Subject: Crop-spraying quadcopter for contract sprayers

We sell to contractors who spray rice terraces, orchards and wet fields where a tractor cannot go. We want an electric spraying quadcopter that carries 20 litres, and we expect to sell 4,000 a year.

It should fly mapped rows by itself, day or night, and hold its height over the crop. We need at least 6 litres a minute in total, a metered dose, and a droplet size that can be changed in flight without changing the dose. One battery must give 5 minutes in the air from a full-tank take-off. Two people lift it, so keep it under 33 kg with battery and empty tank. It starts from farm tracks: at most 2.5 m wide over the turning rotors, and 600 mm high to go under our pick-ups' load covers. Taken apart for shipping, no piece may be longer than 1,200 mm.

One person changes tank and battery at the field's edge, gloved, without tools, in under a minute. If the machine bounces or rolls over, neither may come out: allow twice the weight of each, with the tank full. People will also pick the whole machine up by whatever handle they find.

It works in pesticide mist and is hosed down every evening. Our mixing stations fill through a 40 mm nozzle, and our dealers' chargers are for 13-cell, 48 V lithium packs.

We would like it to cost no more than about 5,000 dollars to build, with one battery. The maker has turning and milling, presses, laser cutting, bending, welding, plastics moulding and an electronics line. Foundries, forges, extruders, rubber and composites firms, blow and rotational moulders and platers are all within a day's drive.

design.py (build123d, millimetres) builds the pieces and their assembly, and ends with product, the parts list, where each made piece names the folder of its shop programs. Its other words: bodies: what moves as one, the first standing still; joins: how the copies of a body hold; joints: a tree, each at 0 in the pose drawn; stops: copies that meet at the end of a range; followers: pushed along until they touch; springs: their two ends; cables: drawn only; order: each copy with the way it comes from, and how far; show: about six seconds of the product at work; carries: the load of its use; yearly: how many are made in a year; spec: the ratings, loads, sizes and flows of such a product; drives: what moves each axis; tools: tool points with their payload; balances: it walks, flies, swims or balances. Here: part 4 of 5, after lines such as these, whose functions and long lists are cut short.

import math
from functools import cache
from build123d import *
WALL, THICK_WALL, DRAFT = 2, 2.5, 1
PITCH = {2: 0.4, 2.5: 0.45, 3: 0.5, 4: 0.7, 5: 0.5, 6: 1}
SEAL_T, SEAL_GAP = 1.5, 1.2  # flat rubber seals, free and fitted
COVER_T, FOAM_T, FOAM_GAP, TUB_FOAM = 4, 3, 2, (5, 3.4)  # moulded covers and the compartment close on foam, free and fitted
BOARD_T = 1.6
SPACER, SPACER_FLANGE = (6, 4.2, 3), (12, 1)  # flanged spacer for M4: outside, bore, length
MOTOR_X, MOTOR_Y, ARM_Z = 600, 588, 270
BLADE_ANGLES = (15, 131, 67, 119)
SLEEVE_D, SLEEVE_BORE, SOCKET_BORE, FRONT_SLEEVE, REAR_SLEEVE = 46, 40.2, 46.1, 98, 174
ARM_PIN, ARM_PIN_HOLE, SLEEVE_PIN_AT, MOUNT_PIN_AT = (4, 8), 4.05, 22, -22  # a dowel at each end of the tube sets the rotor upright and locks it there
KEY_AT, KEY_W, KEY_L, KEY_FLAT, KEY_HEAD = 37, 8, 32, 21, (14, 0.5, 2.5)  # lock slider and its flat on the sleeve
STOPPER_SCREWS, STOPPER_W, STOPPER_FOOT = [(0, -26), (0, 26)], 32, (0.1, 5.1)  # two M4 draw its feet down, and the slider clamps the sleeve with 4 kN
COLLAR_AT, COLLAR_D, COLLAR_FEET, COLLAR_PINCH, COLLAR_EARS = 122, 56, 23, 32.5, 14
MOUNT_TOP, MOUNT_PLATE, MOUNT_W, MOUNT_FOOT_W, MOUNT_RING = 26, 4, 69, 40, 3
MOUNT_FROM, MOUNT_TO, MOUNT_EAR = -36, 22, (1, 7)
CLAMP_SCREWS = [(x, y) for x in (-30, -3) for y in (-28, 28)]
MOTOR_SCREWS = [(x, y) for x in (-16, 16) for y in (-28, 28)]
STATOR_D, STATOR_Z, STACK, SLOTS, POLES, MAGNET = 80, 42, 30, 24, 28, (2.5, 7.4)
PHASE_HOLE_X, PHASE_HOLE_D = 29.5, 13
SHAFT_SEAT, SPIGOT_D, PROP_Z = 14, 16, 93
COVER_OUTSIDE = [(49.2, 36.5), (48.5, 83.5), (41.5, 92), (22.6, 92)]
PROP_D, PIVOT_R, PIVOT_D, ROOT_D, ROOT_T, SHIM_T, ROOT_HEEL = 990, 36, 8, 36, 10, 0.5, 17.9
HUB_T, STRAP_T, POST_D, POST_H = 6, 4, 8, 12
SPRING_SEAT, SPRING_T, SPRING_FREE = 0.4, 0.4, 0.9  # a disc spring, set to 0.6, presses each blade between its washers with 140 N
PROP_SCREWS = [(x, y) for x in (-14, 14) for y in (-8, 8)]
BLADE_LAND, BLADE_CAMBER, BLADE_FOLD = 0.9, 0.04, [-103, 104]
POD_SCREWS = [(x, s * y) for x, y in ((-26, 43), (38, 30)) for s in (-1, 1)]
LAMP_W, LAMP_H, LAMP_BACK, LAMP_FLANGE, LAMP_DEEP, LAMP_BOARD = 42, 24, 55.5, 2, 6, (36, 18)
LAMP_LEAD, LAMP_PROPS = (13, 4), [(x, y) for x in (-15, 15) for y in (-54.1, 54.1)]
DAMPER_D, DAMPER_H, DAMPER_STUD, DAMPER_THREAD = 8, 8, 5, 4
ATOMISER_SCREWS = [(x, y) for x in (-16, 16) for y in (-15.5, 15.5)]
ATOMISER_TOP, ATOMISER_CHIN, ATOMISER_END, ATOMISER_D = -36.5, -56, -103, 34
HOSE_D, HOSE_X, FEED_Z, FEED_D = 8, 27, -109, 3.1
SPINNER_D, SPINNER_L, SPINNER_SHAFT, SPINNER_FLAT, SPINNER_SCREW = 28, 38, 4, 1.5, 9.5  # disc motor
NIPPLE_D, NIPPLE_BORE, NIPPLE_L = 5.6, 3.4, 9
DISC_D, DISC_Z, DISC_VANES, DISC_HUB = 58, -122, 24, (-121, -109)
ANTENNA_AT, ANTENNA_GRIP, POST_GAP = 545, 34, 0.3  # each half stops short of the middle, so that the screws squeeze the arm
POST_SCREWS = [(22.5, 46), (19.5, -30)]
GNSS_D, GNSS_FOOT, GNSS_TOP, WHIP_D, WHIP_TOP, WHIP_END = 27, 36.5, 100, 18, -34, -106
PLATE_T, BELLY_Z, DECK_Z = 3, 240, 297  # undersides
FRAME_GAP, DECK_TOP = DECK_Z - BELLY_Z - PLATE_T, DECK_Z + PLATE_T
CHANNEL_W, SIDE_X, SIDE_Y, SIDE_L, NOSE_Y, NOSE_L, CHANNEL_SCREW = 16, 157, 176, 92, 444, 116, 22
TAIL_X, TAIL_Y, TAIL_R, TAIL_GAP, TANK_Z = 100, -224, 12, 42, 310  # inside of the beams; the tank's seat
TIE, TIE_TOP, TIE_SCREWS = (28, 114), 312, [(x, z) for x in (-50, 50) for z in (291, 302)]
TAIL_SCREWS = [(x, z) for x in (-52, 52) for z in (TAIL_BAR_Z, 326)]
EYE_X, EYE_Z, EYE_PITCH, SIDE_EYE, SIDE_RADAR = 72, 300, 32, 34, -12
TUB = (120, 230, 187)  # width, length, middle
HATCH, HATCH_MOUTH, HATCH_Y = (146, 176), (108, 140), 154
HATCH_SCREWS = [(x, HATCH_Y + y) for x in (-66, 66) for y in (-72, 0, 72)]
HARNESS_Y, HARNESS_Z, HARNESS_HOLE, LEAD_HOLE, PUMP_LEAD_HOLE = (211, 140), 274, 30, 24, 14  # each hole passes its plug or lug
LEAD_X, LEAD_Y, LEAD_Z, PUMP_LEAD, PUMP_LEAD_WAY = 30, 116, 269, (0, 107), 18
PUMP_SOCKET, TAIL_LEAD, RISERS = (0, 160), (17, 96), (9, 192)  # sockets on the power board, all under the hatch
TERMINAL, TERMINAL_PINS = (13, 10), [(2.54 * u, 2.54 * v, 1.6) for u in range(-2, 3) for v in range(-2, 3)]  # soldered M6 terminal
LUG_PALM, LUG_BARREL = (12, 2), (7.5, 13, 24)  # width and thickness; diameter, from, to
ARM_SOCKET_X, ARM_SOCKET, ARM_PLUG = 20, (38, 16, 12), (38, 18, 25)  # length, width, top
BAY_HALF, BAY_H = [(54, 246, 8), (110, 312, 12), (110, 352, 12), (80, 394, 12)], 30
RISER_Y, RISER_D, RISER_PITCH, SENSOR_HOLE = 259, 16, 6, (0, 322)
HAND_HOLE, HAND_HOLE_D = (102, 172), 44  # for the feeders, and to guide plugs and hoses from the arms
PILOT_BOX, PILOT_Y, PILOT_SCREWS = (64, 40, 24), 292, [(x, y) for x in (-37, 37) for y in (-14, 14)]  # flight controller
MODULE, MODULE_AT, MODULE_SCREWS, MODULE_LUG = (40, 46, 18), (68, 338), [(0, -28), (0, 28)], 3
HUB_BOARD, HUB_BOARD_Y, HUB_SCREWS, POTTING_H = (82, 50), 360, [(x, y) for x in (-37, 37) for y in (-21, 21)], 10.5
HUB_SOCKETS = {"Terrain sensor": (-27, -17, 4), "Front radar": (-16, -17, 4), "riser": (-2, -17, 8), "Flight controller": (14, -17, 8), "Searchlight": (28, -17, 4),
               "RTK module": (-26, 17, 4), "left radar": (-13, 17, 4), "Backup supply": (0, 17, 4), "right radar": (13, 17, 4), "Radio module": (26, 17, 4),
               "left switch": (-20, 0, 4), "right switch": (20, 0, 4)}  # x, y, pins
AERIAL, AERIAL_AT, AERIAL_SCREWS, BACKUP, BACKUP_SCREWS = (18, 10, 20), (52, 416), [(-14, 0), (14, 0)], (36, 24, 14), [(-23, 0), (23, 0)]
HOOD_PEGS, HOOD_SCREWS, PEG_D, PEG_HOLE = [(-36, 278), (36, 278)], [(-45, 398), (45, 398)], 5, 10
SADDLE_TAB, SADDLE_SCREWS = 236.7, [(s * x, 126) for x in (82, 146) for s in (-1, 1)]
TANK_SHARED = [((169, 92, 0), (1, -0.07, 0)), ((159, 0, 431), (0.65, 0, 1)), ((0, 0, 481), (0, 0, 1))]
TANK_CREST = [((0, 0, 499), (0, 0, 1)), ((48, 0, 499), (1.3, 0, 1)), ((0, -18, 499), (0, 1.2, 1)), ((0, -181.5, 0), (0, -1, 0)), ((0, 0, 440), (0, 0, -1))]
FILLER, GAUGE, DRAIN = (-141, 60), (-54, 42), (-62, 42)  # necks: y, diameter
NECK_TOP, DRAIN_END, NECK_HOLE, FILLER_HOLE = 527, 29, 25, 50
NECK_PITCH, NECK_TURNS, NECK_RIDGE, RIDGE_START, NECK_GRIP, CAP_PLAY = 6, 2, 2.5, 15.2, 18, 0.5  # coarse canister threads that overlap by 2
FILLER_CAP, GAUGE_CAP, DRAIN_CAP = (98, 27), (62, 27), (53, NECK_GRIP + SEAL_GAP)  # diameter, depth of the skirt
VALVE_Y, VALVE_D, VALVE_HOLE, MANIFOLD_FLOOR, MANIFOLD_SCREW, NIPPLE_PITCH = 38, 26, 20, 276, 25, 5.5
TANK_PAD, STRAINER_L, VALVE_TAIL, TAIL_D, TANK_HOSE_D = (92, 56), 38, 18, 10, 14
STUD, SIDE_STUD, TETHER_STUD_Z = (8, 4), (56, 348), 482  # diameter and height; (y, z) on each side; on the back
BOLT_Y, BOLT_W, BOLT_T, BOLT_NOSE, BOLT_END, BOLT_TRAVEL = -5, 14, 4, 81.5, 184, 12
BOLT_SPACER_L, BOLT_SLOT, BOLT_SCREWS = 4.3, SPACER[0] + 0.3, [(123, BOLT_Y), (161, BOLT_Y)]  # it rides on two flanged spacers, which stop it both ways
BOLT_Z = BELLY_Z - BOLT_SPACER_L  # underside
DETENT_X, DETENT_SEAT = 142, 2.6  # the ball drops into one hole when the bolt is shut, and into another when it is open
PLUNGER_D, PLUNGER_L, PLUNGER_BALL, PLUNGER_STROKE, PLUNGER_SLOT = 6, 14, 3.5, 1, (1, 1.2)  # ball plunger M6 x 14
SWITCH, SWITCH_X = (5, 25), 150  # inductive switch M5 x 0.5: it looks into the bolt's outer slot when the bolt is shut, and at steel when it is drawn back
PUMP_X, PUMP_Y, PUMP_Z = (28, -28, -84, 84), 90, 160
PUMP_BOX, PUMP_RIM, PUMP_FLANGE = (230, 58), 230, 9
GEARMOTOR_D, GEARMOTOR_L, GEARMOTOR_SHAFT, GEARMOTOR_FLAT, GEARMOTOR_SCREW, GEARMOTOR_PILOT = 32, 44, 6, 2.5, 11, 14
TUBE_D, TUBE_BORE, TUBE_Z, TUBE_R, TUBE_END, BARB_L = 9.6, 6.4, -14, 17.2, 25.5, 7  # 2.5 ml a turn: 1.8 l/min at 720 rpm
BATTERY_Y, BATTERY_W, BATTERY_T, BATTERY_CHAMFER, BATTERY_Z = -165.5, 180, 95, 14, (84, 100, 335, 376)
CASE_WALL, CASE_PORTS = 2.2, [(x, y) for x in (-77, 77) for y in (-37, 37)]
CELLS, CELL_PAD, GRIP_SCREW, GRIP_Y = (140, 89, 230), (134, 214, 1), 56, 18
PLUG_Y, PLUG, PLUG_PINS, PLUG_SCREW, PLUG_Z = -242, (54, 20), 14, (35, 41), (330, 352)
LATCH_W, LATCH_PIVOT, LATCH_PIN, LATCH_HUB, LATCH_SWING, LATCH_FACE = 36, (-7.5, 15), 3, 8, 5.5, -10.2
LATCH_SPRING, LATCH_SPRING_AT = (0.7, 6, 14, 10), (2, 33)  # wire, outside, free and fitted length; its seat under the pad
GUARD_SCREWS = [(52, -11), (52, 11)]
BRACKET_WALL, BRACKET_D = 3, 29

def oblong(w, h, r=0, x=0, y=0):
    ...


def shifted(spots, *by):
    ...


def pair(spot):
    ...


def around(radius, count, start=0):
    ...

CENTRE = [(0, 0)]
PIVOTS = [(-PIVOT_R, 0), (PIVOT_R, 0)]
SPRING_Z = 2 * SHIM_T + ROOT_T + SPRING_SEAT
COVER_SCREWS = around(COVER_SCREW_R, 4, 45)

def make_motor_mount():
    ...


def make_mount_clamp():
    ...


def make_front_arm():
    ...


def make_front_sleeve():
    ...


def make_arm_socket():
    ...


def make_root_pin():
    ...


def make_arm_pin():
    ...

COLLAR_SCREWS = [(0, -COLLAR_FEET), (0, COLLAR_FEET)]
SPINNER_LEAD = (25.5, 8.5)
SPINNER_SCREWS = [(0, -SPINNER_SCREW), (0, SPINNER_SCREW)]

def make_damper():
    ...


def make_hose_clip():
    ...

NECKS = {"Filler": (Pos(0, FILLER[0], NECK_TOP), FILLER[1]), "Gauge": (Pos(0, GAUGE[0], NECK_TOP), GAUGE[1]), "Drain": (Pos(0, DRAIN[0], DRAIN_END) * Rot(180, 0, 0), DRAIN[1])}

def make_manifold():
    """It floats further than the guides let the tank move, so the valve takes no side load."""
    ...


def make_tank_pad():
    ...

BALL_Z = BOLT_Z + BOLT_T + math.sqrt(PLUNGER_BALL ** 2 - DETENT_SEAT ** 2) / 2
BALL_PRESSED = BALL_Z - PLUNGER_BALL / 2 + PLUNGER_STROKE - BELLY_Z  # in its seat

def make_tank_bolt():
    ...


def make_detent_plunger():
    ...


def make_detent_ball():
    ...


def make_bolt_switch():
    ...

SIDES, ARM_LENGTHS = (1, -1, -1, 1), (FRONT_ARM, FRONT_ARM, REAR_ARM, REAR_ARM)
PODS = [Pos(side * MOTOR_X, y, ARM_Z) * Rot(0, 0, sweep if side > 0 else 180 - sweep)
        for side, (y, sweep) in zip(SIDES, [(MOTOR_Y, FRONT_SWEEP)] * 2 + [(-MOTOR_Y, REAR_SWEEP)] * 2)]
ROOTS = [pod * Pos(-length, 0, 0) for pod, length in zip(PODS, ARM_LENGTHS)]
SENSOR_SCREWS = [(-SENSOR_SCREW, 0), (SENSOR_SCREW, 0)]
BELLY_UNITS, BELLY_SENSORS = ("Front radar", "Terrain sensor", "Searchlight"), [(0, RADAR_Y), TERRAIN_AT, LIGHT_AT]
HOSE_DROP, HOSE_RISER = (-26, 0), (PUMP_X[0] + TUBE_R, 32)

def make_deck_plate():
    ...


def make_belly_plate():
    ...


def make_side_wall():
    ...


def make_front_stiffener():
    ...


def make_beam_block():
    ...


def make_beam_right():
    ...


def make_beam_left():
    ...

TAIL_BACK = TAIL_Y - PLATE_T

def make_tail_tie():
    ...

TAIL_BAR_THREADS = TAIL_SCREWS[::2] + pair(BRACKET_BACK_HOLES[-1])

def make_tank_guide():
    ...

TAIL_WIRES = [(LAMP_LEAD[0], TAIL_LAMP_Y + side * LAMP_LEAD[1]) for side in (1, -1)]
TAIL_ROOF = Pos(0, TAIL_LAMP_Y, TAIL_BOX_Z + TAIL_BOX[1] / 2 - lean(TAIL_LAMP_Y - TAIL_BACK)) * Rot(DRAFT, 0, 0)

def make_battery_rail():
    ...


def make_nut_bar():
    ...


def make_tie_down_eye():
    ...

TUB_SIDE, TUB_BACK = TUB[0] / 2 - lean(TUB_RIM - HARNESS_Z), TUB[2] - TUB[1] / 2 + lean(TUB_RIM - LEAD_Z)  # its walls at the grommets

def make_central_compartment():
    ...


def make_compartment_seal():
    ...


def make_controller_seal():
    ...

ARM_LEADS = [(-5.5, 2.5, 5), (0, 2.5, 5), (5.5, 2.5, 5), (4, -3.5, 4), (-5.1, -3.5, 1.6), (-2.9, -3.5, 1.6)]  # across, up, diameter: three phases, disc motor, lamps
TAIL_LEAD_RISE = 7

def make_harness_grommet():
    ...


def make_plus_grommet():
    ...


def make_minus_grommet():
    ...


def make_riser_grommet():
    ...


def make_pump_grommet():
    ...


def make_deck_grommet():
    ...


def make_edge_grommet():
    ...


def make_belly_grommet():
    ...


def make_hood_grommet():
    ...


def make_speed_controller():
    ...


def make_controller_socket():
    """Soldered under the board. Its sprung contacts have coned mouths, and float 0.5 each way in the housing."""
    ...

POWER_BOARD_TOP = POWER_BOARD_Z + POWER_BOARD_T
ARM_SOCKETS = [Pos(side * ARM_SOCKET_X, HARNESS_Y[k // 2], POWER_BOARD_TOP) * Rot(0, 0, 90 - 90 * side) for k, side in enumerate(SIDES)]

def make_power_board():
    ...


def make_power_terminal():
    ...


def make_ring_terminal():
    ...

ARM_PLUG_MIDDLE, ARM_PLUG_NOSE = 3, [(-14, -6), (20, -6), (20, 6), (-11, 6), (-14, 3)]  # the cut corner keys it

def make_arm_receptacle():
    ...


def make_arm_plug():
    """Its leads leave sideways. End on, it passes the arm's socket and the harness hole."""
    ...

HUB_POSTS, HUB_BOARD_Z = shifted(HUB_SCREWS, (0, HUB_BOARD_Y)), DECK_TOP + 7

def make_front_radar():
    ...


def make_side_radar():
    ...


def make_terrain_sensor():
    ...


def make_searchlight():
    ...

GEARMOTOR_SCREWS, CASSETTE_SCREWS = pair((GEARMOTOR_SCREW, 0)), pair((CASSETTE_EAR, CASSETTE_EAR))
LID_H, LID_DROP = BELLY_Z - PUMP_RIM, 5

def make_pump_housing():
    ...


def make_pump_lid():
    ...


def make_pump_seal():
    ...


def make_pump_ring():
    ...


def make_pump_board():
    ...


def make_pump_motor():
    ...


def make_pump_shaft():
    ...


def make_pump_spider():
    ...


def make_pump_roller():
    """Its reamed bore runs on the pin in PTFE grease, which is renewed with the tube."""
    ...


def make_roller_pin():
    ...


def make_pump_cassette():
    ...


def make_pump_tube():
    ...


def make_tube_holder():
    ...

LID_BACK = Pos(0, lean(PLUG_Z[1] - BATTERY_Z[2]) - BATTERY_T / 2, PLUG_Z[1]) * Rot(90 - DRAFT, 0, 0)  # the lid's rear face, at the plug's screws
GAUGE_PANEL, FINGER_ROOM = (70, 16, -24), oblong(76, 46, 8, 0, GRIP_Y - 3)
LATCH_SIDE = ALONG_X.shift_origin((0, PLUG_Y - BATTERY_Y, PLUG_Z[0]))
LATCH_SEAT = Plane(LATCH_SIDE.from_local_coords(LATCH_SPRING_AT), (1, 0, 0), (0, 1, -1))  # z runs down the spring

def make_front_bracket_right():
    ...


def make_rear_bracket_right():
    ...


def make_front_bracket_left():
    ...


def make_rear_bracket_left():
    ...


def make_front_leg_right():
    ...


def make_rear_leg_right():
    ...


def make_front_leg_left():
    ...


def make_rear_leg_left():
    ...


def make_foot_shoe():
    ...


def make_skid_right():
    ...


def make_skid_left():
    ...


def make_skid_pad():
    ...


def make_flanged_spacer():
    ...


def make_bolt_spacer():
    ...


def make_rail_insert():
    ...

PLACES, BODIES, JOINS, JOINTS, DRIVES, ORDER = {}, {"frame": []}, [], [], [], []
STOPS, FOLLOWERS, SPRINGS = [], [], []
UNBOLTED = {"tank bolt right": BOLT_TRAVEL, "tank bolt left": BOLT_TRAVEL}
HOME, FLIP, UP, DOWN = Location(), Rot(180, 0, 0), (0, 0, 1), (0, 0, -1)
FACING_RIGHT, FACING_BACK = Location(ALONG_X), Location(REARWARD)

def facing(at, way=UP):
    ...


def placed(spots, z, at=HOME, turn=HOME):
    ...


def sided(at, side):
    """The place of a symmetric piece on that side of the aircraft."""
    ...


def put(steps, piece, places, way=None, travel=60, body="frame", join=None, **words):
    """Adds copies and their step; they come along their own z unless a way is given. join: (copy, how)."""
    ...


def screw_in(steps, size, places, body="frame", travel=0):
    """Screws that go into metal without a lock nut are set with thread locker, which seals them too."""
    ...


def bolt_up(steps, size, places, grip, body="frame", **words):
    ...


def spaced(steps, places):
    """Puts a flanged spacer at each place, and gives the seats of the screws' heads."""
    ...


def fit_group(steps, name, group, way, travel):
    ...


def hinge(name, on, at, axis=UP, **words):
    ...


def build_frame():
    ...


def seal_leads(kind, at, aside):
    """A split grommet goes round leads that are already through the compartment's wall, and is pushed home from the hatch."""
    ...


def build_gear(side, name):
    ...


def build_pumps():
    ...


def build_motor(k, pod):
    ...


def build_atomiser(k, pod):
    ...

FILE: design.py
def build_arm(k, pod, root):
    steps, kind, under = [], "Front" if k < 3 else "Rear", pod * FLIP
    tube = put(steps, f"{kind} arm", pod)
    sleeve = put(steps, f"{kind} sleeve", root, facing(pod, (-1, 0, 0)), REAR_SLEEVE + 10, join=(tube, "glue"))
    put(steps, "Arm pin", root * Pos(SLEEVE_PIN_AT, ARM_PIN[1] + 0.2 - SLEEVE_D / 2) * FACING_BACK, travel=12, join=(sleeve, "press"))  # shut in by the socket
    mount = put(steps, "Motor mount", pod, join=(tube, "clamp"))
    put(steps, "Arm pin", pod * Pos(MOUNT_PIN_AT, 0, MOUNT_TOP - ARM_PIN[1] - 0.2), travel=12, join=(mount, "press"))  # shut in by the motor
    put(steps, "Mount clamp", under, join=(tube, "clamp"))
    screw_in(steps, "M4x14", placed(CLAMP_SCREWS, MOUNT_EAR[1], under))
    put(steps, "Pod upper", pod)
    fit_group(steps, f"motor {k}", build_motor(k, pod), UP, 30)
    screw_in(steps, "M4x10", placed(MOTOR_SCREWS, MOUNT_PLATE - MOUNT_TOP, under))
    put(steps, "Damper", placed(ATOMISER_SCREWS, MOUNT_TOP, under), travel=15)
    fit_group(steps, f"atomiser {k}", build_atomiser(k, pod), DOWN, 30)
    screw_in(steps, "M3x25", placed(ATOMISER_SCREWS, -ATOMISER_CHIN, under))
    for side in (1, -1):
        lamp, at = [], pod * Pos(0, side * LAMP_BACK) * Rot(-90 * side, 0, 0)
        lens = put(lamp, "Lamp lens", at)
        put(lamp, "Lamp board", at, facing(at, DOWN), 10, join=(lens, "glue"))
        fit_group(steps, f"lamp {k} {'left' if side > 0 else 'right'}", lamp, DOWN, 40)
    put(steps, "Pod lower", under, travel=130)
    put(steps, "Pod bumper", pod, facing(pod, (1, 0, 0)))
    screw_in(steps, "2.9x13", placed(POD_SCREWS, 3.5, under))
    put(steps, "Spray disc", pod, DOWN, 30, body=f"disc {k}")
    screw_in(steps, "M2x6", placed(CENTRE, WALL - DISC_Z, under), f"disc {k}")
    if kind == "Rear":
        post, collar = pod * Pos(-ANTENNA_AT, 0), root * Pos(COLLAR_AT, 0)
        halves = [post, post * Rot(0, 0, 180)]
        put(steps, "Antenna clamp", post, facing(post, (0, -1, 0)), join=(tube, "clamp"))
        for antenna in ("RTK antenna", "Radio antenna"):
            put(steps, antenna, post, facing(post, (0, 1, 0)))
        put(steps, "Antenna clamp", halves[1], facing(post, (0, 1, 0)), join=(tube, "clamp"))
        for at in halves:
            screw_in(steps, "2.9x9.5", placed([(-x, z) for x, z in POST_SCREWS], 3, at * FACING_BACK))
        put(ORDER, "Arm collar", collar, join=(sleeve, "clamp"))
        screw_in(ORDER, "B4x10", placed(COLLAR_SCREWS, BELLY_Z - ARM_Z, collar, FLIP))
    fit_group(ORDER, f"arm {k}", steps, facing(pod, (1, 0, 0)), 160)
    key = root * Pos(KEY_AT, 0, DECK_TOP - ARM_Z)
    put(ORDER, "Lock slider", key * Rot(0, 0, 90), travel=20)
    put(ORDER, "Slider stopper", key, travel=20)
    screw_in(ORDER, "B4x16", placed(STOPPER_SCREWS, STOPPER_FOOT[1], key))
    if kind == "Rear":
        screw_in(ORDER, "M4x14", placed([(0, COLLAR_PINCH)], COLLAR_EARS / 2, collar * FACING_BACK))
    # Plug, hose and feeders go in ahead of the sleeve. The hose is clipped on its pump under the belly, and the feeders screw onto their modules.
    side = SIDES[k - 1]
    put(ORDER, "Arm plug", ARM_SOCKETS[k - 1], join=(f"Arm receptacle-{k}", "snap"))
    seal_leads("Harness", Pos(side * TUB_SIDE, HARNESS_Y[k > 2], HARNESS_Z) * Rot(0, 0, 90 * side), (0, -16, 4))


def build_avionics():
    floor = DECK_TOP + WALL
    put(ORDER, "Hatch seal", Pos(0, HATCH_Y, DECK_TOP), join=("Deck plate-1", "glue"))
    put(ORDER, "Hatch", Pos(0, HATCH_Y, DECK_TOP))
    screw_in(ORDER, "M3x8", placed(HATCH_SCREWS, DECK_TOP + COVER_T))
    put(ORDER, "Avionics tray", HOME)
    modules = [("Flight controller", [(0, PILOT_Y)], PILOT_SCREWS, floor), ("Radio module", pair(MODULE_AT)[:1], MODULE_SCREWS, floor),
               ("RTK module", pair(MODULE_AT)[1:], MODULE_SCREWS, floor), ("Cellular antenna", pair(AERIAL_AT), AERIAL_SCREWS, DECK_TOP),
               ("Backup supply", [(0, AERIAL_AT[1])], BACKUP_SCREWS, DECK_TOP)]
    for piece, spots, screws, z in modules:
        put(ORDER, piece, placed(spots, z))
        screw_in(ORDER, "M3x8" if z == floor else "M3x6", placed(shifted(screws, *spots), z + MODULE_LUG))
    put(ORDER, "Hub board", Pos(0, HUB_BOARD_Y, HUB_BOARD_Z))
    screw_in(ORDER, "2.2x6.5", placed(HUB_POSTS, HUB_BOARD_Z + BOARD_T))
    put(ORDER, "Hub potting", HOME, join=("Avionics tray-1", "glue"), in_place="poured")
    put(ORDER, "Tank saddle", HOME)
    screw_in(ORDER, "M3x6", placed(SADDLE_SCREWS, DECK_TOP + THICK_WALL))
    hood = put(ORDER, "Hood", HOME, (0, 1, 0), 230)
    JOINS.extend([hood, f"Hood grommet-{k}", "press"] for k in (1, 2))
    screw_in(ORDER, "2.9x13", placed(HOOD_SCREWS, -SADDLE_TAB, FACING_BACK))


def build_tail():
    put(ORDER, "Tail bar", HOME, DOWN)
    screw_in(ORDER, "B4x12", placed(TAIL_BAR_THREADS[2:], BRACKET_WALL - TAIL_BACK, FACING_BACK))
    put(ORDER, "Battery socket", HOME)
    screw_in(ORDER, "B4x10", spaced(ORDER, placed(pair((PLUG_SCREW[0], PLUG_Y)), TIE_TOP + SPACER[2])))  # it floats further than the rails let the battery move
    for kind, spot in zip(("Plus", "Minus"), pair((LEAD_X, TUB_BACK))):
        seal_leads(kind, Pos(*spot, LEAD_Z), (0, 4, 4))
    lugs = placed(pair((LEAD_X, LEAD_Y)), POWER_BOARD_TOP + TERMINAL[1], turn=Rot(0, 0, -90))
    put(ORDER, "Ring terminal", lugs)
    screw_in(ORDER, "B6x10", [at * Pos(0, 0, LUG_PALM[1]) for at in lugs])
    for at in (Pos(0, 0, ARM_Z), Pos(0, 0, ARM_Z) * Rot(0, 180, 0)):
        put(ORDER, "Lead guard", at, path=[facing(at, (-14, 14, 0)), (0, 0, 100)])
        screw_in(ORDER, "2.9x9.5", placed(GUARD_SCREWS, -TAIL_BACK, at * FACING_BACK))
    case = put(ORDER, "Tail box", HOME, (0, -1, 0))
    screw_in(ORDER, "B4x12", placed(TAIL_SCREWS[::2], 3 - TAIL_BACK, FACING_BACK))
    bolt_up(ORDER, "B4x12", placed(TAIL_SCREWS[1::2], 3 - TAIL_BACK, FACING_BACK), 3 + PLATE_T, path=[(0, 30, 0), (0, 0, 250)])
    put(ORDER, "Lamp board", TAIL_ROOF, join=(case, "glue"))
    put(ORDER, "Tail lens", TAIL_ROOF, join=(case, "glue"))


def build_battery():
    steps, pack, lid, at, body = [], [], [], Pos(0, BATTERY_Y), "battery"
    foot, low, high, top = BATTERY_Z
    case = put(steps, "Battery case", at, body=body)
    base = put(steps, "Battery foot", at, DOWN, body=body, join=(case, "glue"))  # foot, lid, plug and panel are each bedded on a closed bead of sealant
    screw_in(steps, "4.2x13", placed(CASE_PORTS, low - 3, at, FLIP), body)
    cells = put(pack, "Cell block", at, body=body, join=(base, "glue"))
    for turn in (0, 180):
        put(pack, "Cell pad", at * Rot(0, 0, turn) * Pos(0, -CELLS[1] / 2, low + 1 + CELL_PAD[1] / 2) * FACING_BACK, body=body, join=(cells, "glue"))
    fit_group(steps, "cells", pack, UP, 260)
    cover = put(lid, "Battery lid", at, body=body, join=(case, "glue"))
    plug = put(lid, "Battery plug", at, (0, -1, 0), body=body, join=(cover, "glue"))
    latch = put(lid, "Plug latch", at, body="plug latch", same_step=True)
    spring = put(lid, "Latch spring", at * Location(LATCH_SEAT), body=body, same_step=True)
    bolt_up(lid, "M3x10", placed(pair((PLUG_SCREW[1], 0)), 3, at * LID_BACK), 3 + THICK_WALL, body)
    put(lid, "Battery panel", at * Pos(0, GAUGE_PANEL[2], top), body=body, join=(cover, "glue"))
    put(lid, "Battery grip", at * Pos(0, GRIP_Y, top), body=body)
    screw_in(lid, "4.2x13", placed(pair((GRIP_SCREW, GRIP_Y)), top + 4, at), body)
    fit_group(steps, "battery lid", lid, UP, 30)
    screw_in(steps, "4.2x13", placed(CASE_PORTS, high + 3, at), body)
    corners = [at * Pos(x, y) * Rot(0, 0, 180 + 90 * k) for k, (x, y, _) in enumerate(oblong(BATTERY_W, BATTERY_T))]
    put(steps, "Battery corner", corners, body=body, join=(cover, "glue"))  # they shut the screws' wells
    fit_group(ORDER, "battery", steps, UP, 280)
    JOINTS.append({"name": "battery", "type": "slide", "on": "frame", "moves": body, "at": (0, BATTERY_Y, high), "axis": UP, "range": [0, 300],
                   "comes_out": True, "holds_by": "hand",  # part-way out; let go, it drops home, and the plug's latch hooks under the socket's catches
                   "after": {**UNBOLTED, "tank": 640, "plug latch": LATCH_SWING}})
    hinge("plug latch", body, at * Location(LATCH_SIDE) * Pos(*LATCH_PIVOT), (-1, 0, 0), range=[0, LATCH_SWING])
    STOPS.extend({"joint": "plug latch", "at": angle, "between": [latch, plug]} for angle in (0, LATCH_SWING))
    pad, pocket = (tuple((at * Location(LATCH_SEAT) * Pos(0, 0, z)).position) for z in (0, LATCH_SPRING[3]))
    SPRINGS.append({"copy": spring, "from": [body, pocket], "to": ["plug latch", pad]})


def build_tank():
    steps, body = [], "tank"
    tank = put(steps, "Tank", HOME, body=body)
    # The hose is clipped on the valve, drawn through to the drain neck by a cord, and clipped on the strainer outside: it has 100 mm of slack for that.
    for piece, at, tail, how in (("Outlet valve", Pos(0, VALVE_Y, TANK_Z), VALVE_TAIL, "weld"), ("Tank filter", Pos(0, DRAIN[0], DRAIN_END), STRAINER_L, "snap")):
        group = []
        fitting = put(group, piece, at, body=body, join=(tank, how))
        put(group, "Tank hose clip", at * Pos(0, 0, tail + 1 - NIPPLE_L), travel=10, body=body, join=(fitting, "clamp"))
        fit_group(steps, piece.lower(), group, DOWN, tail + 5)
    put(steps, "Valve ring", Pos(0, VALVE_Y, TANK_Z - 17), DOWN, 15, body=body)
    ((x, y, _), out), back = TANK_SHARED[0], TANK_CREST[3][0][1]
    flank = Location(Plane((x - out[1] * (SIDE_STUD[0] - y), *SIDE_STUD), z_dir=out))
    for at in (flank, sided(flank, -1), Pos(0, back, TETHER_STUD_Z) * FACING_BACK):
        put(steps, "Tank stud", at * Pos(0, 0, -0.02), travel=10, body=body, join=(tank, "weld"))
    JOINTS.append({"name": "tank", "type": "slide", "on": "frame", "moves": body, "at": (0, 0, TANK_Z), "axis": UP, "range": [0, 640], "comes_out": True,
                   "holds_by": ["Tank bolt-1", tank], "after": UNBOLTED})
    carried = {"Filler": [("Vent plug", "snap")], "Gauge": [("Float sensor", "weld")], "Drain": []}
    for name, (neck, _) in NECKS.items():
        group, moves = [], f"{name.lower()} cap"
        cap = put(group, f"{name} cap", neck * Pos(0, 0, SEAL_GAP), body=moves)
        seal = put(group, "Filler seal" if name == "Filler" else "Neck seal", neck, facing(neck, DOWN), body=moves, join=(cap, "press"))  # caught behind the thread
        for piece, how in carried[name]:
            put(group, piece, neck * Pos(0, 0, SEAL_GAP + THICK_WALL), travel=480, body=moves, join=(cap, how))
        way = [facing(neck, (0, 0, NECK_GRIP)), facing(neck, (0, 0, 480))]
        steps += [{"group": moves, "steps": group}, {"put": [f"@{moves}"], "path": way, "lead": NECK_PITCH, "at": tuple(neck.position)}]
        JOINTS.append({"name": moves, "type": "screw", "on": body, "moves": moves, "at": tuple(neck.position), "axis": facing(neck), "pitch": NECK_PITCH,
                       "range": [0, 360 * NECK_GRIP / NECK_PITCH], "comes_out": True, "holds_by": [seal, tank]})
    fit_group(ORDER, "tank", steps, UP, 400)


def build_detent(side, name):
    moves, seat = f"detent {name}", (side * DETENT_X, BOLT_Y)
    put(ORDER, "Bolt switch", Pos(side * SWITCH_X, BOLT_Y, BELLY_Z))  # set flush and locked like the plunger
    put(ORDER, "Detent plunger", Pos(*seat, BELLY_Z), travel=6)  # set flush with the plate's underside, with thread locker
    put(ORDER, "Detent ball", Pos(*seat, BALL_Z), body=moves, same_step=True)
    JOINTS.append({"name": moves, "type": "slide", "on": "frame", "moves": moves, "at": (*seat, BALL_Z), "axis": UP, "range": [-BALL_PRESSED, PLUNGER_STROKE - BALL_PRESSED]})


def build_tank_lock(side, name):
    moves, (ball,) = f"tank bolt {name}", BODIES[f"detent {name}"]
    way = [(0, 0, BALL_PRESSED - PLUNGER_STROKE), (side * 120, 0, 0)]  # in under the ball, then up against it
    bolt = put(ORDER, "Tank bolt", sided(Pos(0, BOLT_Y, BOLT_Z), side), body=moves, path=way)  # greased on its spacers
    guides = [put(ORDER, "Bolt spacer", Pos(side * x, y, BOLT_Z) * FLIP, travel=6) for x, y in BOLT_SCREWS]
    screw_in(ORDER, "B4x8", [Pos(side * x, y, BOLT_Z - SPACER_FLANGE[1]) * FLIP for x, y in BOLT_SCREWS])
    JOINTS.append({"name": moves, "type": "slide", "on": "frame", "moves": moves, "at": (side * DETENT_X, BOLT_Y, BOLT_Z + BOLT_T / 2), "axis": (side, 0, 0),
                   "range": [0, BOLT_TRAVEL], "holds_by": [ball, bolt]})
    STOPS.extend({"joint": moves, "at": end, "between": [bolt, guides[0]]} for end in (0, BOLT_TRAVEL))
    FOLLOWERS.append({"joint": f"detent {name}", "between": [ball, bolt], "toward": -1})


def build_propeller(k, pod):
    rotor, at = f"rotor {k}", Pos(pod.position) * Rot(0, 0, BLADE_ANGLES[k - 1])
    put(ORDER, "Motor cover", at, travel=70, body=rotor)
    screw_in(ORDER, "B3x6", placed(COVER_SCREWS, COVER_OUTSIDE[-1][1], at), rotor)
    put(ORDER, "Propeller hub", at * Pos(0, 0, PROP_Z), body=rotor)
    seat = at * Pos(0, 0, PROP_Z + HUB_T)
    put(ORDER, "Propeller post", placed(PROP_SCREWS, 0, seat), body=rotor)
    for letter, turn in (("a", 0), ("b", 180)):
        pivot, name = seat * Rot(0, 0, turn) * Pos(PIVOT_R, 0), f"blade {k}{letter}"
        washer = put(ORDER, "Blade washer", pivot, body=rotor)
        eye, moulded = pivot * Pos(0, 0, SHIM_T + ROOT_T / 2), []
        bush = put(moulded, "Blade bush", eye, body=name)
        blade = put(moulded, "Blade CCW" if k % 2 else "Blade CW", eye, body=name, join=(bush, "overmould"))
        fit_group(ORDER, name, moulded, UP, 60)
        put(ORDER, "Blade washer", pivot * Pos(0, 0, SHIM_T + ROOT_T), body=rotor)
        put(ORDER, "Spring seat", pivot * Pos(0, 0, SPRING_Z - SPRING_SEAT), body=rotor)
        put(ORDER, "Disc spring", pivot * Pos(0, 0, SPRING_Z), body=rotor)
        hinge(name, rotor, pivot, UP if k % 2 else DOWN, range=BLADE_FOLD, holds_by=[washer, blade])
    put(ORDER, "Propeller strap", seat * Pos(0, 0, POST_H), body=rotor)
    screw_in(ORDER, "M4x30", placed(PROP_SCREWS, POST_H + STRAP_T, seat), rotor)
    put(ORDER, "Blade bolt", placed(PIVOTS, POST_H + STRAP_T, seat), travel=30, body=rotor)


build_frame()
build_detent(1, "right")
build_detent(-1, "left")
build_pumps()
build_gear(1, "right")
build_gear(-1, "left")
for number, (pod_place, root_place) in enumerate(zip(PODS, ROOTS), 1):
    build_arm(number, pod_place, root_place)
build_tail()
build_avionics()
build_battery()
build_tank()
build_tank_lock(1, "right")
build_tank_lock(-1, "left")
for number, pod_place in enumerate(PODS, 1):
    build_propeller(number, pod_place)


# Leads and hoses

HOSE = "#6f7a68 plastic"


def cable(d, finish, *points, body="frame"):
    """Straight runs through the points, with bends of three diameters' radius or as much as the runs allow."""
    points = [Vector(p) for p in points]
    runs = [b - a for a, b in zip(points, points[1:])]
    wants = [0, *(3.2 * d * math.tan(math.radians(a.get_angle(b)) / 2) + 1 for a, b in zip(runs, runs[1:])), 0]
    share = [min(1, (run.length - 0.5) / (a + b + 1e-9)) for run, a, b in zip(runs, wants, wants[1:])]
    takes = [0, *(want * min(a, b) for want, a, b in zip(wants[1:], share, share[1:])), 0]
    through = []
    for start, run, a, b in zip(points, runs, takes, takes[1:]):
        way = run.normalized()
        through += [[body, [round(v, 2) for v in p], [round(v, 4) for v in way]] for p in (start + way * a, start + run - way * b)]
    return {"d": d, "finish": finish, "through": through}


def within(at, *points):
    return [(at * Pos(p)).position for p in points]


FEEDER_WAY = (HAND_HOLE[0] - 12, HAND_HOLE[1])


def arm_cables(k):
    pod, root, side, y = PODS[k], ROOTS[k], SIDES[k], HARNESS_Y[k // 2]
    cables = []

    def own(*points):
        return [(side * x, *rest) for x, *rest in points]

    def from_plug(across, rise, mouth):
        approach = own(*((x, y + side * across, HARNESS_Z + rise) for x in (ARM_SOCKET_X + ARM_PLUG_MIDDLE + ARM_PLUG[0] / 2, TUB[0] / 2 + (6 if k < 2 else 28))))
        return approach + within(root, (4, *mouth))

    for (across, rise, d), colour, way in zip(ARM_LEADS, ("yellow", "blue", "black"), shifted(around(2.9, 3, -120), (PHASE_HOLE_X, 0))):
        phase = within(pod, (-60, across, 11), (0, across, 11), (*way, 11), (*way, STATOR_Z - 5))
        cables.append(cable(d, f"{colour} rubber", *from_plug(across, rise, (across, 5)), *phase))
    spinner = within(pod, (-60, SPINNER_LEAD[1], -5), (*SPINNER_LEAD, -5), (*SPINNER_LEAD, -47), (0, 0, -47), (0, 0, ATOMISER_END + SPINNER_L))
    cables.append(cable(ARM_LEADS[3][2], "black rubber", *from_plug(*ARM_LEADS[3][:2], (9, -2)), *spinner))
    for pole, colour, lead in zip((-1.1, 1.1), ("red", "black"), ARM_LEADS[4:]):
        pad, rise = LAMP_LEAD[0] + pole, LAMP_LEAD[1]
        lamp = [(26 + pole, 37 + pole / 2, rise), (pad, 47 + pole / 2, rise), (pad, LAMP_BACK, rise)]
        feed = within(pod, (-60, pole - 9, -4), (26 + pole, pole - 9, -4), *((u, -v, -w) for u, v, w in lamp))
        cables.append(cable(1.6, f"{colour} rubber", *from_plug(*lead[:2], (pole - 9, -2)), *feed))
        cables.append(cable(1.6, f"{colour} rubber", *within(pod, *((u, -v, w) for u, v, w in lamp[::-1]), *lamp)))
    outlet, port, low = abs(PUMP_X[k]) + TUBE_R, PUMP_Y - TUBE_END - THICK_WALL - NIPPLE_L, PUMP_Z + TUBE_Z
    if k < 2:
        hose = own((outlet, port, low), (outlet, port - 25, low), (*HOSE_RISER, 225), (*HOSE_RISER, 256), (70, 66, 253), (70, 196, 250), (72, 218, 254)) + within(root, (8, 0, -11))
    else:
        hose = own((outlet, port, low), (outlet, port - 26, low), (122, port - 27, 196), (122, 128, 196))
        hose += within(root, (*HOSE_DROP, 221 - ARM_Z), (*HOSE_DROP, -8), (10, 0, -8))
    hose += within(pod, (-300, 0, -6), (-60, 0, 2), (HOSE_X, 0, 2), (HOSE_X, 0, FEED_Z + 3 + NIPPLE_L))
    cables.append(cable(HOSE_D, HOSE, *hose))
    inlet, tap = abs(PUMP_X[k]) - TUBE_R, (NIPPLE_PITCH, VALVE_Y + NIPPLE_PITCH * (1 if k > 1 else -1))
    suction = own((*tap, MANIFOLD_FLOOR - WALL - NIPPLE_L), (*tap, 222), (inlet, port - 23, 188), (inlet, port - 25, low), (inlet, port, low))
    cables.append(cable(HOSE_D, HOSE, *suction))
    if k > 1:
        for start, across, module in ((GNSS_FOOT, 6, -1), (WHIP_TOP, -6, 1)):
            leave = [(0, 0, start), (0, 0, 14)] if start > 0 else [(0, 0, start), (0, 0, -14), (-40, -14, -4), (-80, -12, 8)]
            high, x = DECK_TOP + BAY_H + 6 + 3 * (side + 1) / 2, FEEDER_WAY[0] + across / 3
            feeder = within(pod * Pos(-ANTENNA_AT, 0), *leave) + within(root, (200, across, 13), (0, across, 13))
            feeder += own((x, FEEDER_WAY[1], ARM_Z + 13), (x, FEEDER_WAY[1], 322), (x - 20, 236, high))
            end = (module * MODULE_AT[0] + 6 * side, MODULE_AT[1] - 8)
            cables.append(cable(2.5, "black rubber", *feeder, (end[0], 300, high), (*end, high), (*end, DECK_TOP + WALL + MODULE[2])))
    return cables

def body_cables():
    board, hub, floor, cells = POWER_BOARD_TOP, HUB_BOARD_Z + BOARD_T, DECK_TOP + WALL, BATTERY_Z[0] + THICK_WALL + CELLS[2] + 10
    lid, lane, back, cables = PUMP_RIM - LID_DROP, TAIL_X - 4.1, TAIL_Y + 4.1, []

    def to_hub(socket, high):
        return [(socket[0], HUB_BOARD_Y + socket[1], z) for z in (high, hub)]

    for side, colour, sensor, unit in ((1, "red", "right radar", "Radio module"), (-1, "black", "left radar", "RTK module")):
        main = [(PLUG_PINS, PLUG_Y, TIE_TOP - 8), (PLUG_PINS, PLUG_Y, 274), (32, back, ARM_Z), (lane, back, ARM_Z), (lane, 22, ARM_Z),
                (LEAD_X, 56, LEAD_Z), (LEAD_X, LEAD_Y - LUG_BARREL[2], LEAD_Z)]
        cables.append(cable(8, f"{colour} rubber", *((side * x, y, z) for x, y, z in main)))
        x = side * PLUG_PINS
        cables.append(cable(8, f"{colour} rubber", (x, BATTERY_Y - 10, cells), (x, BATTERY_Y - 10, PLUG_Z[1]), (x, BATTERY_Y - BATTERY_T / 2 + 0.3, PLUG_Z[1]), body="battery"))
        radar = [(SIDE_X, SIDE_Y + SIDE_RADAR, ARM_Z), (FEEDER_WAY[0] + 20, SIDE_Y + SIDE_RADAR, ARM_Z), (FEEDER_WAY[0], FEEDER_WAY[1] + 4, ARM_Z + 4),
                 (FEEDER_WAY[0], FEEDER_WAY[1] + 4, 318), (44, 238, 335), (44, 300, 335)]
        module = [(MODULE_AT[0] - 10, MODULE_AT[1] + 14, floor + MODULE[2]), (MODULE_AT[0] - 10, MODULE_AT[1] + 14, 338)]
        switch = [(SWITCH_X, BOLT_Y, BELLY_Z + SWITCH[1]), (SWITCH_X, BOLT_Y, 288), (124, 37, 288), (95, 37, 288), (70, 64, 288), (70, 150, 288),
                  (FEEDER_WAY[0] - 2, FEEDER_WAY[1] - 6, 288), (FEEDER_WAY[0] - 2, FEEDER_WAY[1] - 6, 318), (50, 238, 335), (50, 300, 335)]
        cables += [cable(3, "black rubber", *((side * x, y, z) for x, y, z in run), *to_hub(HUB_SOCKETS[name], run[-1][2])) for run, name in ((radar, sensor), (module, unit), (switch, sensor.replace("radar", "switch")))]
        aerial, radio = (side * AERIAL_AT[0], AERIAL_AT[1] - 3), (MODULE_AT[0] + 4 + 4 * side, MODULE_AT[1] + 17)
        cables.append(cable(1.8, "black rubber", (*aerial, DECK_TOP + AERIAL[2]), (*aerial, 334), (*radio, 337), (*radio, floor + MODULE[2])))
    panel = BATTERY_Y + GAUGE_PANEL[2]
    cables.append(cable(3, "grey rubber", (0, panel, cells), (0, panel, BATTERY_Z[3] - 6), body="battery"))
    cables.append(cable(4, "grey rubber", (0, BATTERY_Y - 29, cells), (0, BATTERY_Y - 29, PLUG_Z[1]), (0, BATTERY_Y - BATTERY_T / 2 + 0.3, PLUG_Z[1]), body="battery"))
    lamp, data = [*within(TAIL_ROOF, (*LAMP_LEAD, 0)), (*TAIL_WIRES[0], 290), (28, PLUG_Y - 8, 281)], [(0, PLUG_Y, TIE_TOP), (0, PLUG_Y, 280)]
    for side, d, start in ((1, 3, lamp), (-1, 4, data)):
        run = [(side * x, y, LEAD_Z + TAIL_LEAD_RISE) for x, y in ((34, back), (lane, back), (lane, 22), (LEAD_X, 56), (LEAD_X, 80), TAIL_LEAD)]
        cables.append(cable(d, "grey rubber", *start, *run, (*run[-1][:2], board)))
    cables.append(cable(6, "black rubber", (*PUMP_SOCKET, board), (*PUMP_SOCKET, 292), (*PUMP_LEAD, 292), (*PUMP_LEAD, lid)))
    cables += [cable(4, "black rubber", (x, PUMP_Y, PUMP_Z + THICK_WALL + GEARMOTOR_L), (x, PUMP_Y, lid - BOARD_T)) for x in PUMP_X]
    for side, end in ((1, to_hub(HUB_SOCKETS["riser"], 346)), (-1, [(-12, PILOT_Y + 8, z) for z in (346, floor + PILOT_BOX[2])])):
        riser = [(RISERS, board), (RISERS, 282), ((RISER_PITCH / 2, RISER_Y), 282), ((RISER_PITCH / 2, RISER_Y), 346)]
        cables.append(cable(5, "black rubber", *((side * x, y, z) for (x, y), z in riser), *end))
    cables.append(cable(4, "grey rubber", (12, PILOT_Y + 8, floor + PILOT_BOX[2]), (12, PILOT_Y + 8, 341), *to_hub(HUB_SOCKETS["Flight controller"], 341)))
    cables.append(cable(3, "red rubber", (0, AERIAL_AT[1], DECK_TOP + BACKUP[2]), (0, AERIAL_AT[1], 333), *to_hub(HUB_SOCKETS["Backup supply"], 333)))
    for name, spot, x in zip(BELLY_UNITS, BELLY_SENSORS, (0, -4, 4)):
        riser = (x, SENSOR_HOLE[1] - 2)
        cables.append(cable(3, "black rubber", (*spot, BELLY_Z), (*spot, ARM_Z), (*riser, ARM_Z), (*riser, 334), *to_hub(HUB_SOCKETS[name], 334)))
    cables.append(cable(TANK_HOSE_D, HOSE, (0, DRAIN[0], DRAIN_END + STRAINER_L), (0, DRAIN[0], 88), (55, -55, 140), (55, -55, 420), (110, 60, 420), (0, VALVE_Y, 420),
                        (0, VALVE_Y, TANK_Z + VALVE_TAIL), body="tank"))
    crown, rim = NECK_TOP + SEAL_GAP + THICK_WALL + 2, FILLER[0] - FILLER_CAP[0] / 2 - 4
    cables.append(cable(1.5, "#6b5a48 plastic", (0, FILLER[0] - 6.4, crown), (0, rim, crown), (0, rim, TETHER_STUD_Z + 14), (0, TANK_CREST[3][0][1] - 1.8, TETHER_STUD_Z + 2.5),
                        body="tank"))  # the filler cap's tether, whose loop turns on the vent plug
    return cables


# Materials, finishes and what is bought

RED, BLACK, GREY, WHITE, ANODISED = "#c4222c plastic", "#1d1e20 plastic", "#3a3c40 plastic", "#ecebe6 plastic", "black anodised"
NYLON, PLATE, PROFILE = "PA6-GF30", "aluminium 5052-H32", "aluminium 6061-T6"


def made(material, finish, *names):
    return {name: {"folder": name.lower().replace(" ", "_"), "material": material, "finish": finish} for name in names}


def bought(what, material, finish, grams, threads=(), **words):
    return {"bought": what, "material": material, "finish": finish, "grams": grams, **({"threads": list(threads)} if threads else {}), **words}


def threads(spots, d, start, end, male=False):
    return [{"male": male, "d": d, "pitch": PITCH[d], "from": [x, y, start], "to": [x, y, end]} for x, y in spots]


STANDARDS = {"Cap screw": "ISO4762", "Button screw": "ISO7380", "Tapping screw": "TAPPING", "Lock nut": "ISO10511"}
STATOR = "wound outrunner stator 80 x 30, 24 slots, 80 rpm/V, 48 V, 1500 W"
SPINNER = "sealed brushless motor 28 x 38 with potted driver and lead, 48 V, 100 W, 16000 rpm, IP67"
GEARMOTOR = "planetary gear motor 32 mm with Hall encoder, 32 V, 750 rpm, 0.2 N m"
BATTERY_PLUG = "latching battery plug with shrouded female contacts, 60 V 250 A, 400 A peak, and 4 signal contacts"
PLUNGER = "ball plunger M6 x 14, slot, stainless, 7 to 14 N"
SENSOR_THREADS = threads(SENSOR_SCREWS, 3, 0, 7)
PIECES = {
    **made(NYLON, "#34363b plastic", "Blade CCW", "Blade CW"),
    **made(NYLON, BLACK, "Atomiser housing", "Atomiser lid", "Feed cap", "Antenna clamp", "Bearing cover", "Central compartment", "Hatch", "Battery rail",
           "Pump housing", "Pump lid", "Pump cassette", "Battery grip", "Tank guide", "Lead guard"),
    **made(NYLON, GREY, "Front bracket right", "Front bracket left", "Rear bracket right", "Rear bracket left", "Foot shoe", "Tank saddle"),
    **made("ASA", RED, "Hood", "Pod upper", "Pod lower", "Motor cover"),
    **made("ASA", BLACK, "Avionics tray", "Tail box"),
    **made("PC-ABS V0", BLACK, "Battery foot"),
    **made("PC-ABS V0", "#8d9190 plastic", "Battery lid"),
    **made("PC", "#dfe3e2 plastic", "Lamp lens"),
    **made("PC", "#c3c9ce plastic", "Tail lens"),
    **made("TPU", "#232426 plastic", "Pod bumper"),
    **made("acetal (POM)", BLACK, "Spray disc"),
    **made("acetal (POM)", WHITE, "Pump spider", "Pump roller"),
    **made("PP", BLACK, "Manifold", "Tube holder"),
    **made("HDPE", WHITE, "Tank"),
    **made("PP", WHITE, "Filler cap", "Gauge cap", "Drain cap"),
    **made("rubber EPDM", "black rubber", "Controller seal", "Filler seal", "Neck seal", "Skid pad", "Battery corner"),
    **made("foam", "black rubber", "Compartment seal", "Hatch seal", "Pump seal"),  # closed-cell EPDM, self-adhesive
    **made(PROFILE, ANODISED, "Deck plate", "Belly plate", "Arm socket", "Arm collar", "Front sleeve", "Rear sleeve", "Side wall", "Front stiffener", "Beam block",
           "Tail tie", "Tail bar", "Motor mount", "Mount clamp", "Propeller hub", "Propeller strap", "Nut bar", "Slider stopper"),
    **made(PROFILE, "aluminium", "Bearing spacer", "Lock slider"),
    **made(PLATE, ANODISED, "Beam right", "Beam left"),
    **made("aluminium 6063-T6", ANODISED, "Battery case"),
    **made(PROFILE, "#33363a paint", "Front leg right", "Front leg left", "Rear leg right", "Rear leg left"),  # bent in temper T4, then aged to T6
    **made("aluminium A380", "#c4222c paint", "Motor base"),
    **made("aluminium A380", "black paint", "Motor bell"),
    **made("structural steel S355", "zinc steel", "Motor yoke"),
    **made("stainless steel 420", "stainless steel", "Motor shaft"),
    **made("FR4", "green", "Power board", "Pump board", "Hub board", "Lamp board"),
    **made("stainless steel 304", "blackened steel", "Tank bolt"),
    "Front arm": bought("carbon fibre tube 40 x 36 x 623, drilled", "carbon fibre", BLACK, 230),
    "Rear arm": bought("carbon fibre tube 40 x 36 x 857, drilled", "carbon fibre", BLACK, 315),
    "Skid right": bought("carbon fibre tube 18 x 14 x 528, drilled right", "carbon fibre", GREY, 80),
    "Skid left": bought("carbon fibre tube 18 x 14 x 528, drilled left", "carbon fibre", GREY, 80),
    "Stator core": bought(STATOR, "electrical steel", "dark grey steel", 420),
    "Stator winding": bought(STATOR, "copper", "copper", 220),
    "Magnet ring": bought("outrunner motor rotor magnet ring 86 x 30, 28 poles, N42SH", "NdFeB", "nickel", 125),
    "Bearing inner": {"bought": "BEARING 6001"},
    "Bearing outer": {"bought": "BEARING 6001"},
    "Circlip": bought("shaft circlip DIN 471 12 x 1, groove 11.5 x 1.1", "spring steel", "blackened steel", 0.5, flexible=True),
    "Propeller post": bought("aluminium spacer 8 x 4.2 x 12", "aluminium", ANODISED, 1.2),
    "Blade washer": bought("nylon friction washer 8.2 x 24 x 0.5", "nylon", GREY, 0.25),
    "Spring seat": bought("stainless shim washer 8.2 x 20 x 0.4", "stainless steel", "stainless steel", 0.8),
    "Disc spring": bought(f"stainless disc spring DIN 2093 C, 16 x 8.2 x {SPRING_T}, {SPRING_FREE} high when free", "stainless steel", "stainless steel", 0.47, flexible=True),
    "Root pin": {"bought": "ISO2338 6x10"},
    "Arm pin": {"bought": "ISO2338 4x8"},
    "Blade bush": bought("hard-anodised aluminium spacer 18 x 8.2 x 10", "aluminium", ANODISED, 5.4),
    "Wave washer": bought("wave spring washer for bearing 6001, 27.6 x 23 x 0.3, 40 N", "spring steel", "bright steel", 0.43, flexible=True),
    "Flanged spacer": bought("flanged stainless spacer 6 x 4.2 x 3, flange 12 x 1", "stainless steel", "stainless steel", 1.1),
    "Blade bolt": bought("low-head shoulder screw 8 x 16, M6 x 6, A4-80", "stainless steel", "stainless steel", 11,
                         threads(CENTRE, 6, -POST_H - STRAP_T, -POST_H - STRAP_T - HUB_T, True)),
    "Damper": bought("rubber buffer mount 8 x 8 M3, stud 5 mm and tapped hole", "rubber and steel", "black rubber", 2,
                     threads(CENTRE, 3, 0, -DAMPER_STUD, True) + threads(CENTRE, 3, DAMPER_H, DAMPER_H - DAMPER_THREAD)),
    "Disc motor": bought(SPINNER, "steel and copper", "steel", 100, threads(SPINNER_SCREWS, 2.5, ATOMISER_END, ATOMISER_END + 5)),
    "Disc shaft": bought(SPINNER, "stainless steel", "stainless steel", 4, threads(CENTRE, 2, DISC_HUB[0], DISC_HUB[0] + 5)),
    "Feed plug": bought("nylon pin 3 x 4", "nylon", BLACK, 0.03),
    "Hose clip": bought("reusable spring-band hose clip 8", "stainless steel", "stainless steel", 0.8),
    "Pump ring": {"bought": "ORING 27x1.5"},
    "Pump motor": bought(GEARMOTOR, "steel and zinc", "steel", 190, threads(GEARMOTOR_SCREWS, 2.5, THICK_WALL, THICK_WALL + 7)),
    "Pump shaft": bought(GEARMOTOR, "stainless steel", "stainless steel", 8),
    "Roller pin": {"bought": "ISO2338 5x20"},
    "Pump tube": bought("peristaltic pump hose 6.4 x 9.6", "silicone", "#e6dcb8 plastic", 5, tube=TUBE_D),
    "Speed controller": bought("potted plug-in brushless speed controller 60 V 100 A, opto-isolated throttle, IP67", "aluminium", ANODISED, 250),
    "Controller socket": bought("blind-mate board socket, 5 x 100 A and 2 signal contacts, floating", "PBT", BLACK, 14),
    "Power terminal": bought("board power terminal M6, 13 x 13 x 10, 25 pins, 400 A peak", "brass", "tin", 13, threads(CENTRE, 6, TERMINAL[1], 1)),
    "Ring terminal": bought("bare ring terminal 16 mm2, M6", "copper", "tin", 4.9),
    "Hub potting": bought("soft two-part polyurethane potting compound, 40 Shore A", "polyurethane rubber", "#55585c plastic", 38),
    "Arm receptacle": bought("keyed board socket, 3 x 100 A and 5 signal contacts", "PBT", BLACK, 10),
    "Arm plug": bought("keyed latching plug, 3 x 100 A and 5 signal contacts", "PBT", "#e0b020 plastic", 12),
    "Flight controller": bought("flight controller with IMU, compass, barometer, four throttle outputs, two switch inputs and four isolated RS-485 ports, 12 V 6 W, IP67", "aluminium", "aluminium", 130),
    "RTK module": bought("dual-antenna RTK receiver 12 V 2 W, IP67", "aluminium", GREY, 65),
    "Radio module": bought("2.4 / 5.8 GHz and cellular data radio 12 V 5 W, IP67", "aluminium", GREY, 65),
    "Backup supply": bought("supercapacitor backup module 12 V", "ABS", BLACK, 25),
    "Cellular antenna": bought("cellular antenna with lugs", "ABS", BLACK, 6),
    "RTK antenna": bought("helical GNSS antenna 27 x 58", "ABS", BLACK, 25),
    "Radio antenna": bought("2.4 / 5.8 GHz rod antenna 18 x 72", "ABS", BLACK, 16),
    "Front radar": bought("imaging radar 12 V 8 W, IP67", "PBT", BLACK, 330, SENSOR_THREADS),
    "Side radar": bought("obstacle radar 12 V 2 W, IP67", "PBT", "#2c3236 plastic", 60, SENSOR_THREADS),
    "Terrain sensor": bought("radar altimeter 12 V 2 W, IP67", "PBT", BLACK, 70, SENSOR_THREADS),
    "Searchlight": bought("LED searchlight 12 V 6 W, IP67", "aluminium", ANODISED, 75, SENSOR_THREADS),
    "Cell block": bought("potted lithium-polymer battery 13S 48.1 V 18 Ah with protection board, electronic switch, interlock, data port and thermistor", "pouch cells", "#9aa0a8 plastic", 5300),
    "Cell pad": bought("self-adhesive thermal gap pad 134 x 214 x 1, film-faced", "silicone", "#8fa3b8 plastic", 60),
    "Battery panel": bought("sealed push button with five charge lights and a status light", "PC", BLACK, 10),
    "Battery plug": bought(BATTERY_PLUG, "PA6", GREY, 120),
    "Plug latch": bought(BATTERY_PLUG, "PA6", GREY, 8),
    "Latch spring": bought(BATTERY_PLUG, "stainless spring steel", "stainless steel", 0.4),  # six active coils, 2.35 N/mm
    "Battery socket": bought("floating panel battery socket with pins and latch catches, 60 V 250 A, 400 A peak, and 4 signal contacts", "PA6", BLACK, 60),
    "Outlet valve": bought("weld-in dry-break poppet valve DN8", "HDPE", WHITE, 22),
    "Valve ring": {"bought": "ORING 22x2.5"},
    "Tank filter": bought("snap-in suction strainer for a 25 mm hole, 50 mesh, open foot, 10 mm hose tail", "PP", "#2f62b0 plastic", 4),
    "Tank hose clip": bought("reusable spring-band hose clip 14", "stainless steel", "stainless steel", 2),
    "Tank stud": bought("spin-weld cord stud 8 x 4", "HDPE", BLACK, 0.15),
    "Float sensor": bought("wireless float level sensor with its own cell, IP67", "PP", "#d9d6cf plastic", 70),
    "Vent plug": bought("push-in breather valve 6 mm", "silicone", "#b8a898 plastic", 1),
    "Tank pad": bought("self-adhesive rubber bumper 22 x 10", "rubber", "black rubber", 4),
    "Bolt spacer": bought(f"flanged stainless spacer 6 x 4.2 x {BOLT_SPACER_L}, flange 12 x 1", "stainless steel", "stainless steel", 1.3),
    "Detent plunger": bought(PLUNGER, "stainless steel", "blackened steel", 2.4, threads(CENTRE, PLUNGER_D, 0, PLUNGER_L, True)),
    "Detent ball": bought(PLUNGER, "hardened stainless steel", "stainless steel", 0.18),
    "Bolt switch": bought("inductive proximity switch M5 x 25, flush, range 0.8 mm, normally closed, 12 V, IP67, with lead", "stainless steel", "stainless steel", 3,
                          threads(CENTRE, SWITCH[0], 0, SWITCH[1], True)),
    "Harness grommet": bought("split sealing grommet, hole 30, panel 2, for six leads", "rubber", "black rubber", 4),
    "Plus grommet": bought("split sealing grommet, hole 24, panel 2, for leads of 8 and 3", "rubber", "black rubber", 2.6),
    "Minus grommet": bought("split sealing grommet, hole 24, panel 2, for leads of 8 and 4", "rubber", "black rubber", 2.6),
    "Riser grommet": bought("split sealing grommet, hole 16, panel 3, for two leads of 5", "rubber", "black rubber", 1.4),
    "Pump grommet": bought("rubber grommet, bore 6, hole 14, panel 4", "rubber", "black rubber", 1.2),
    "Deck grommet": bought("rubber grommet, bore 13, hole 16, panel 3", "rubber", "black rubber", 0.8),
    "Belly grommet": bought("split sealing grommet, bore 6, hole 14, panel 5", "rubber", "black rubber", 1.3),
    "Edge grommet": bought("rubber grommet, bore 40, hole 44, panel 3", "rubber", "black rubber", 2.4),
    "Motor grommet": bought("rubber grommet, bore 11, hole 13, panel 6", "rubber", "black rubber", 0.6),
    "Hood grommet": bought("rubber grommet, bore 5, hole 10, panel 3", "rubber", "black rubber", 0.6),
    "Tie down eye": bought("stainless pad eye 44 x 10", "stainless steel", "stainless steel", 10),
    "Rail insert": {"bought": "INSERT M4x8"},
    **{name: {"bought": name.replace(kind, standard)} for name in PLACES for kind, standard in STANDARDS.items() if name.startswith(kind)},
}


def copies(name, piece):
    return [place * piece for place in PLACES[name]]


if __name__ == "__main__":
    assembly = Compound(children=[
        *copies("Belly plate", make_belly_plate()),  # Belly plate
        *copies("Beam block", make_beam_block()),  # Beam block
        *copies("Beam right", make_beam_right()),  # Beam right
        *copies("Tank guide", make_tank_guide()),  # Tank guide
        *copies("Beam left", make_beam_left()),  # Beam left
        *copies("Tail tie", make_tail_tie()),  # Tail tie
        *copies("Arm socket", make_arm_socket()),  # Arm socket
        *copies("Root pin", make_root_pin()),  # Root pin
        *copies("Side wall", make_side_wall()),  # Side wall
        *copies("Side radar", make_side_radar()),  # Side radar
        *copies("Tie down eye", make_tie_down_eye()),  # Tie down eye
        *copies("Front stiffener", make_front_stiffener()),  # Front stiffener
        *copies("Hood grommet", make_hood_grommet()),  # Hood grommet
        *copies("Front radar", make_front_radar()),  # Front radar
        *copies("Terrain sensor", make_terrain_sensor()),  # Terrain sensor
        *copies("Searchlight", make_searchlight()),  # Searchlight
        *copies("Central compartment", make_central_compartment()),  # Central compartment
        *copies("Harness grommet", make_harness_grommet()),  # Harness grommet
        *copies("Plus grommet", make_plus_grommet()),  # Plus grommet
        *copies("Minus grommet", make_minus_grommet()),  # Minus grommet
        *copies("Belly grommet", make_belly_grommet()),  # Belly grommet
        *copies("Damper", make_damper()),  # Damper
        *copies("Power board", make_power_board()),  # Power board
        *copies("Power terminal", make_power_terminal()),  # Power terminal
        *copies("Controller socket", make_controller_socket()),  # Controller socket
        *copies("Ring terminal", make_ring_terminal()),  # Ring terminal
        *copies("Arm receptacle", make_arm_receptacle()),  # Arm receptacle
        *copies("Arm plug", make_arm_plug()),  # Arm plug
        *copies("Controller seal", make_controller_seal()),  # Controller seal
        *copies("Speed controller", make_speed_controller()),  # Speed controller
        *copies("Compartment seal", make_compartment_seal()),  # Compartment seal
        *copies("Deck plate", make_deck_plate()),  # Deck plate
        *copies("Riser grommet", make_riser_grommet()),  # Riser grommet
        *copies("Deck grommet", make_deck_grommet()),  # Deck grommet
        *copies("Edge grommet", make_edge_grommet()),  # Edge grommet
        *copies("Manifold", make_manifold()),  # Manifold
        *copies("Flanged spacer", make_flanged_spacer()),  # Flanged spacer
        *copies("Hose clip", make_hose_clip()),  # Hose clip
        *copies("Tank pad", make_tank_pad()),  # Tank pad
        *copies("Tank bolt", make_tank_bolt()),  # Tank bolt
        *copies("Bolt spacer", make_bolt_spacer()),  # Bolt spacer
        *copies("Detent plunger", make_detent_plunger()),  # Detent plunger
        *copies("Detent ball", make_detent_ball()),  # Detent ball
        *copies("Bolt switch", make_bolt_switch()),  # Bolt switch
        *copies("Pump housing", make_pump_housing()),  # Pump housing
        *copies("Pump ring", make_pump_ring()),  # Pump ring
        *copies("Pump motor", make_pump_motor()),  # Pump motor
        *copies("Pump shaft", make_pump_shaft()),  # Pump shaft
        *copies("Pump spider", make_pump_spider()),  # Pump spider
        *copies("Roller pin", make_roller_pin()),  # Roller pin
        *copies("Pump roller", make_pump_roller()),  # Pump roller
        *copies("Pump tube", make_pump_tube()),  # Pump tube
        *copies("Tube holder", make_tube_holder()),  # Tube holder
        *copies("Pump cassette", make_pump_cassette()),  # Pump cassette
        *copies("Pump seal", make_pump_seal()),  # Pump seal
        *copies("Pump lid", make_pump_lid()),  # Pump lid
        *copies("Pump grommet", make_pump_grommet()),  # Pump grommet
        *copies("Pump board", make_pump_board()),  # Pump board
        *copies("Battery rail", make_battery_rail()),  # Battery rail
        *copies("Rail insert", make_rail_insert()),  # Rail insert
        *copies("Skid right", make_skid_right()),  # Skid right
        *copies("Rear leg right", make_rear_leg_right()),  # Rear leg right
        *copies("Skid pad", make_skid_pad()),  # Skid pad
        *copies("Front leg right", make_front_leg_right()),  # Front leg right
        *copies("Foot shoe", make_foot_shoe()),  # Foot shoe
        *copies("Front bracket right", make_front_bracket_right()),  # Front bracket right
        *copies("Rear bracket right", make_rear_bracket_right()),  # Rear bracket right
        *copies("Nut bar", make_nut_bar()),  # Nut bar
        *copies("Skid left", make_skid_left()),  # Skid left
        *copies("Rear leg left", make_rear_leg_left()),  # Rear leg left
        *copies("Front leg left", make_front_leg_left()),  # Front leg left
        *copies("Front bracket left", make_front_bracket_left()),  # Front bracket left
        *copies("Rear bracket left", make_rear_bracket_left()),  # Rear bracket left
        *copies("Front arm", make_front_arm()),  # Front arm
        *copies("Front sleeve", make_front_sleeve()),  # Front sleeve
        *copies("Arm pin", make_arm_pin()),  # Arm pin
        *copies("Motor mount", make_motor_mount()),  # Motor mount
        *copies("Mount clamp", make_mount_clamp()),  # Mount clamp
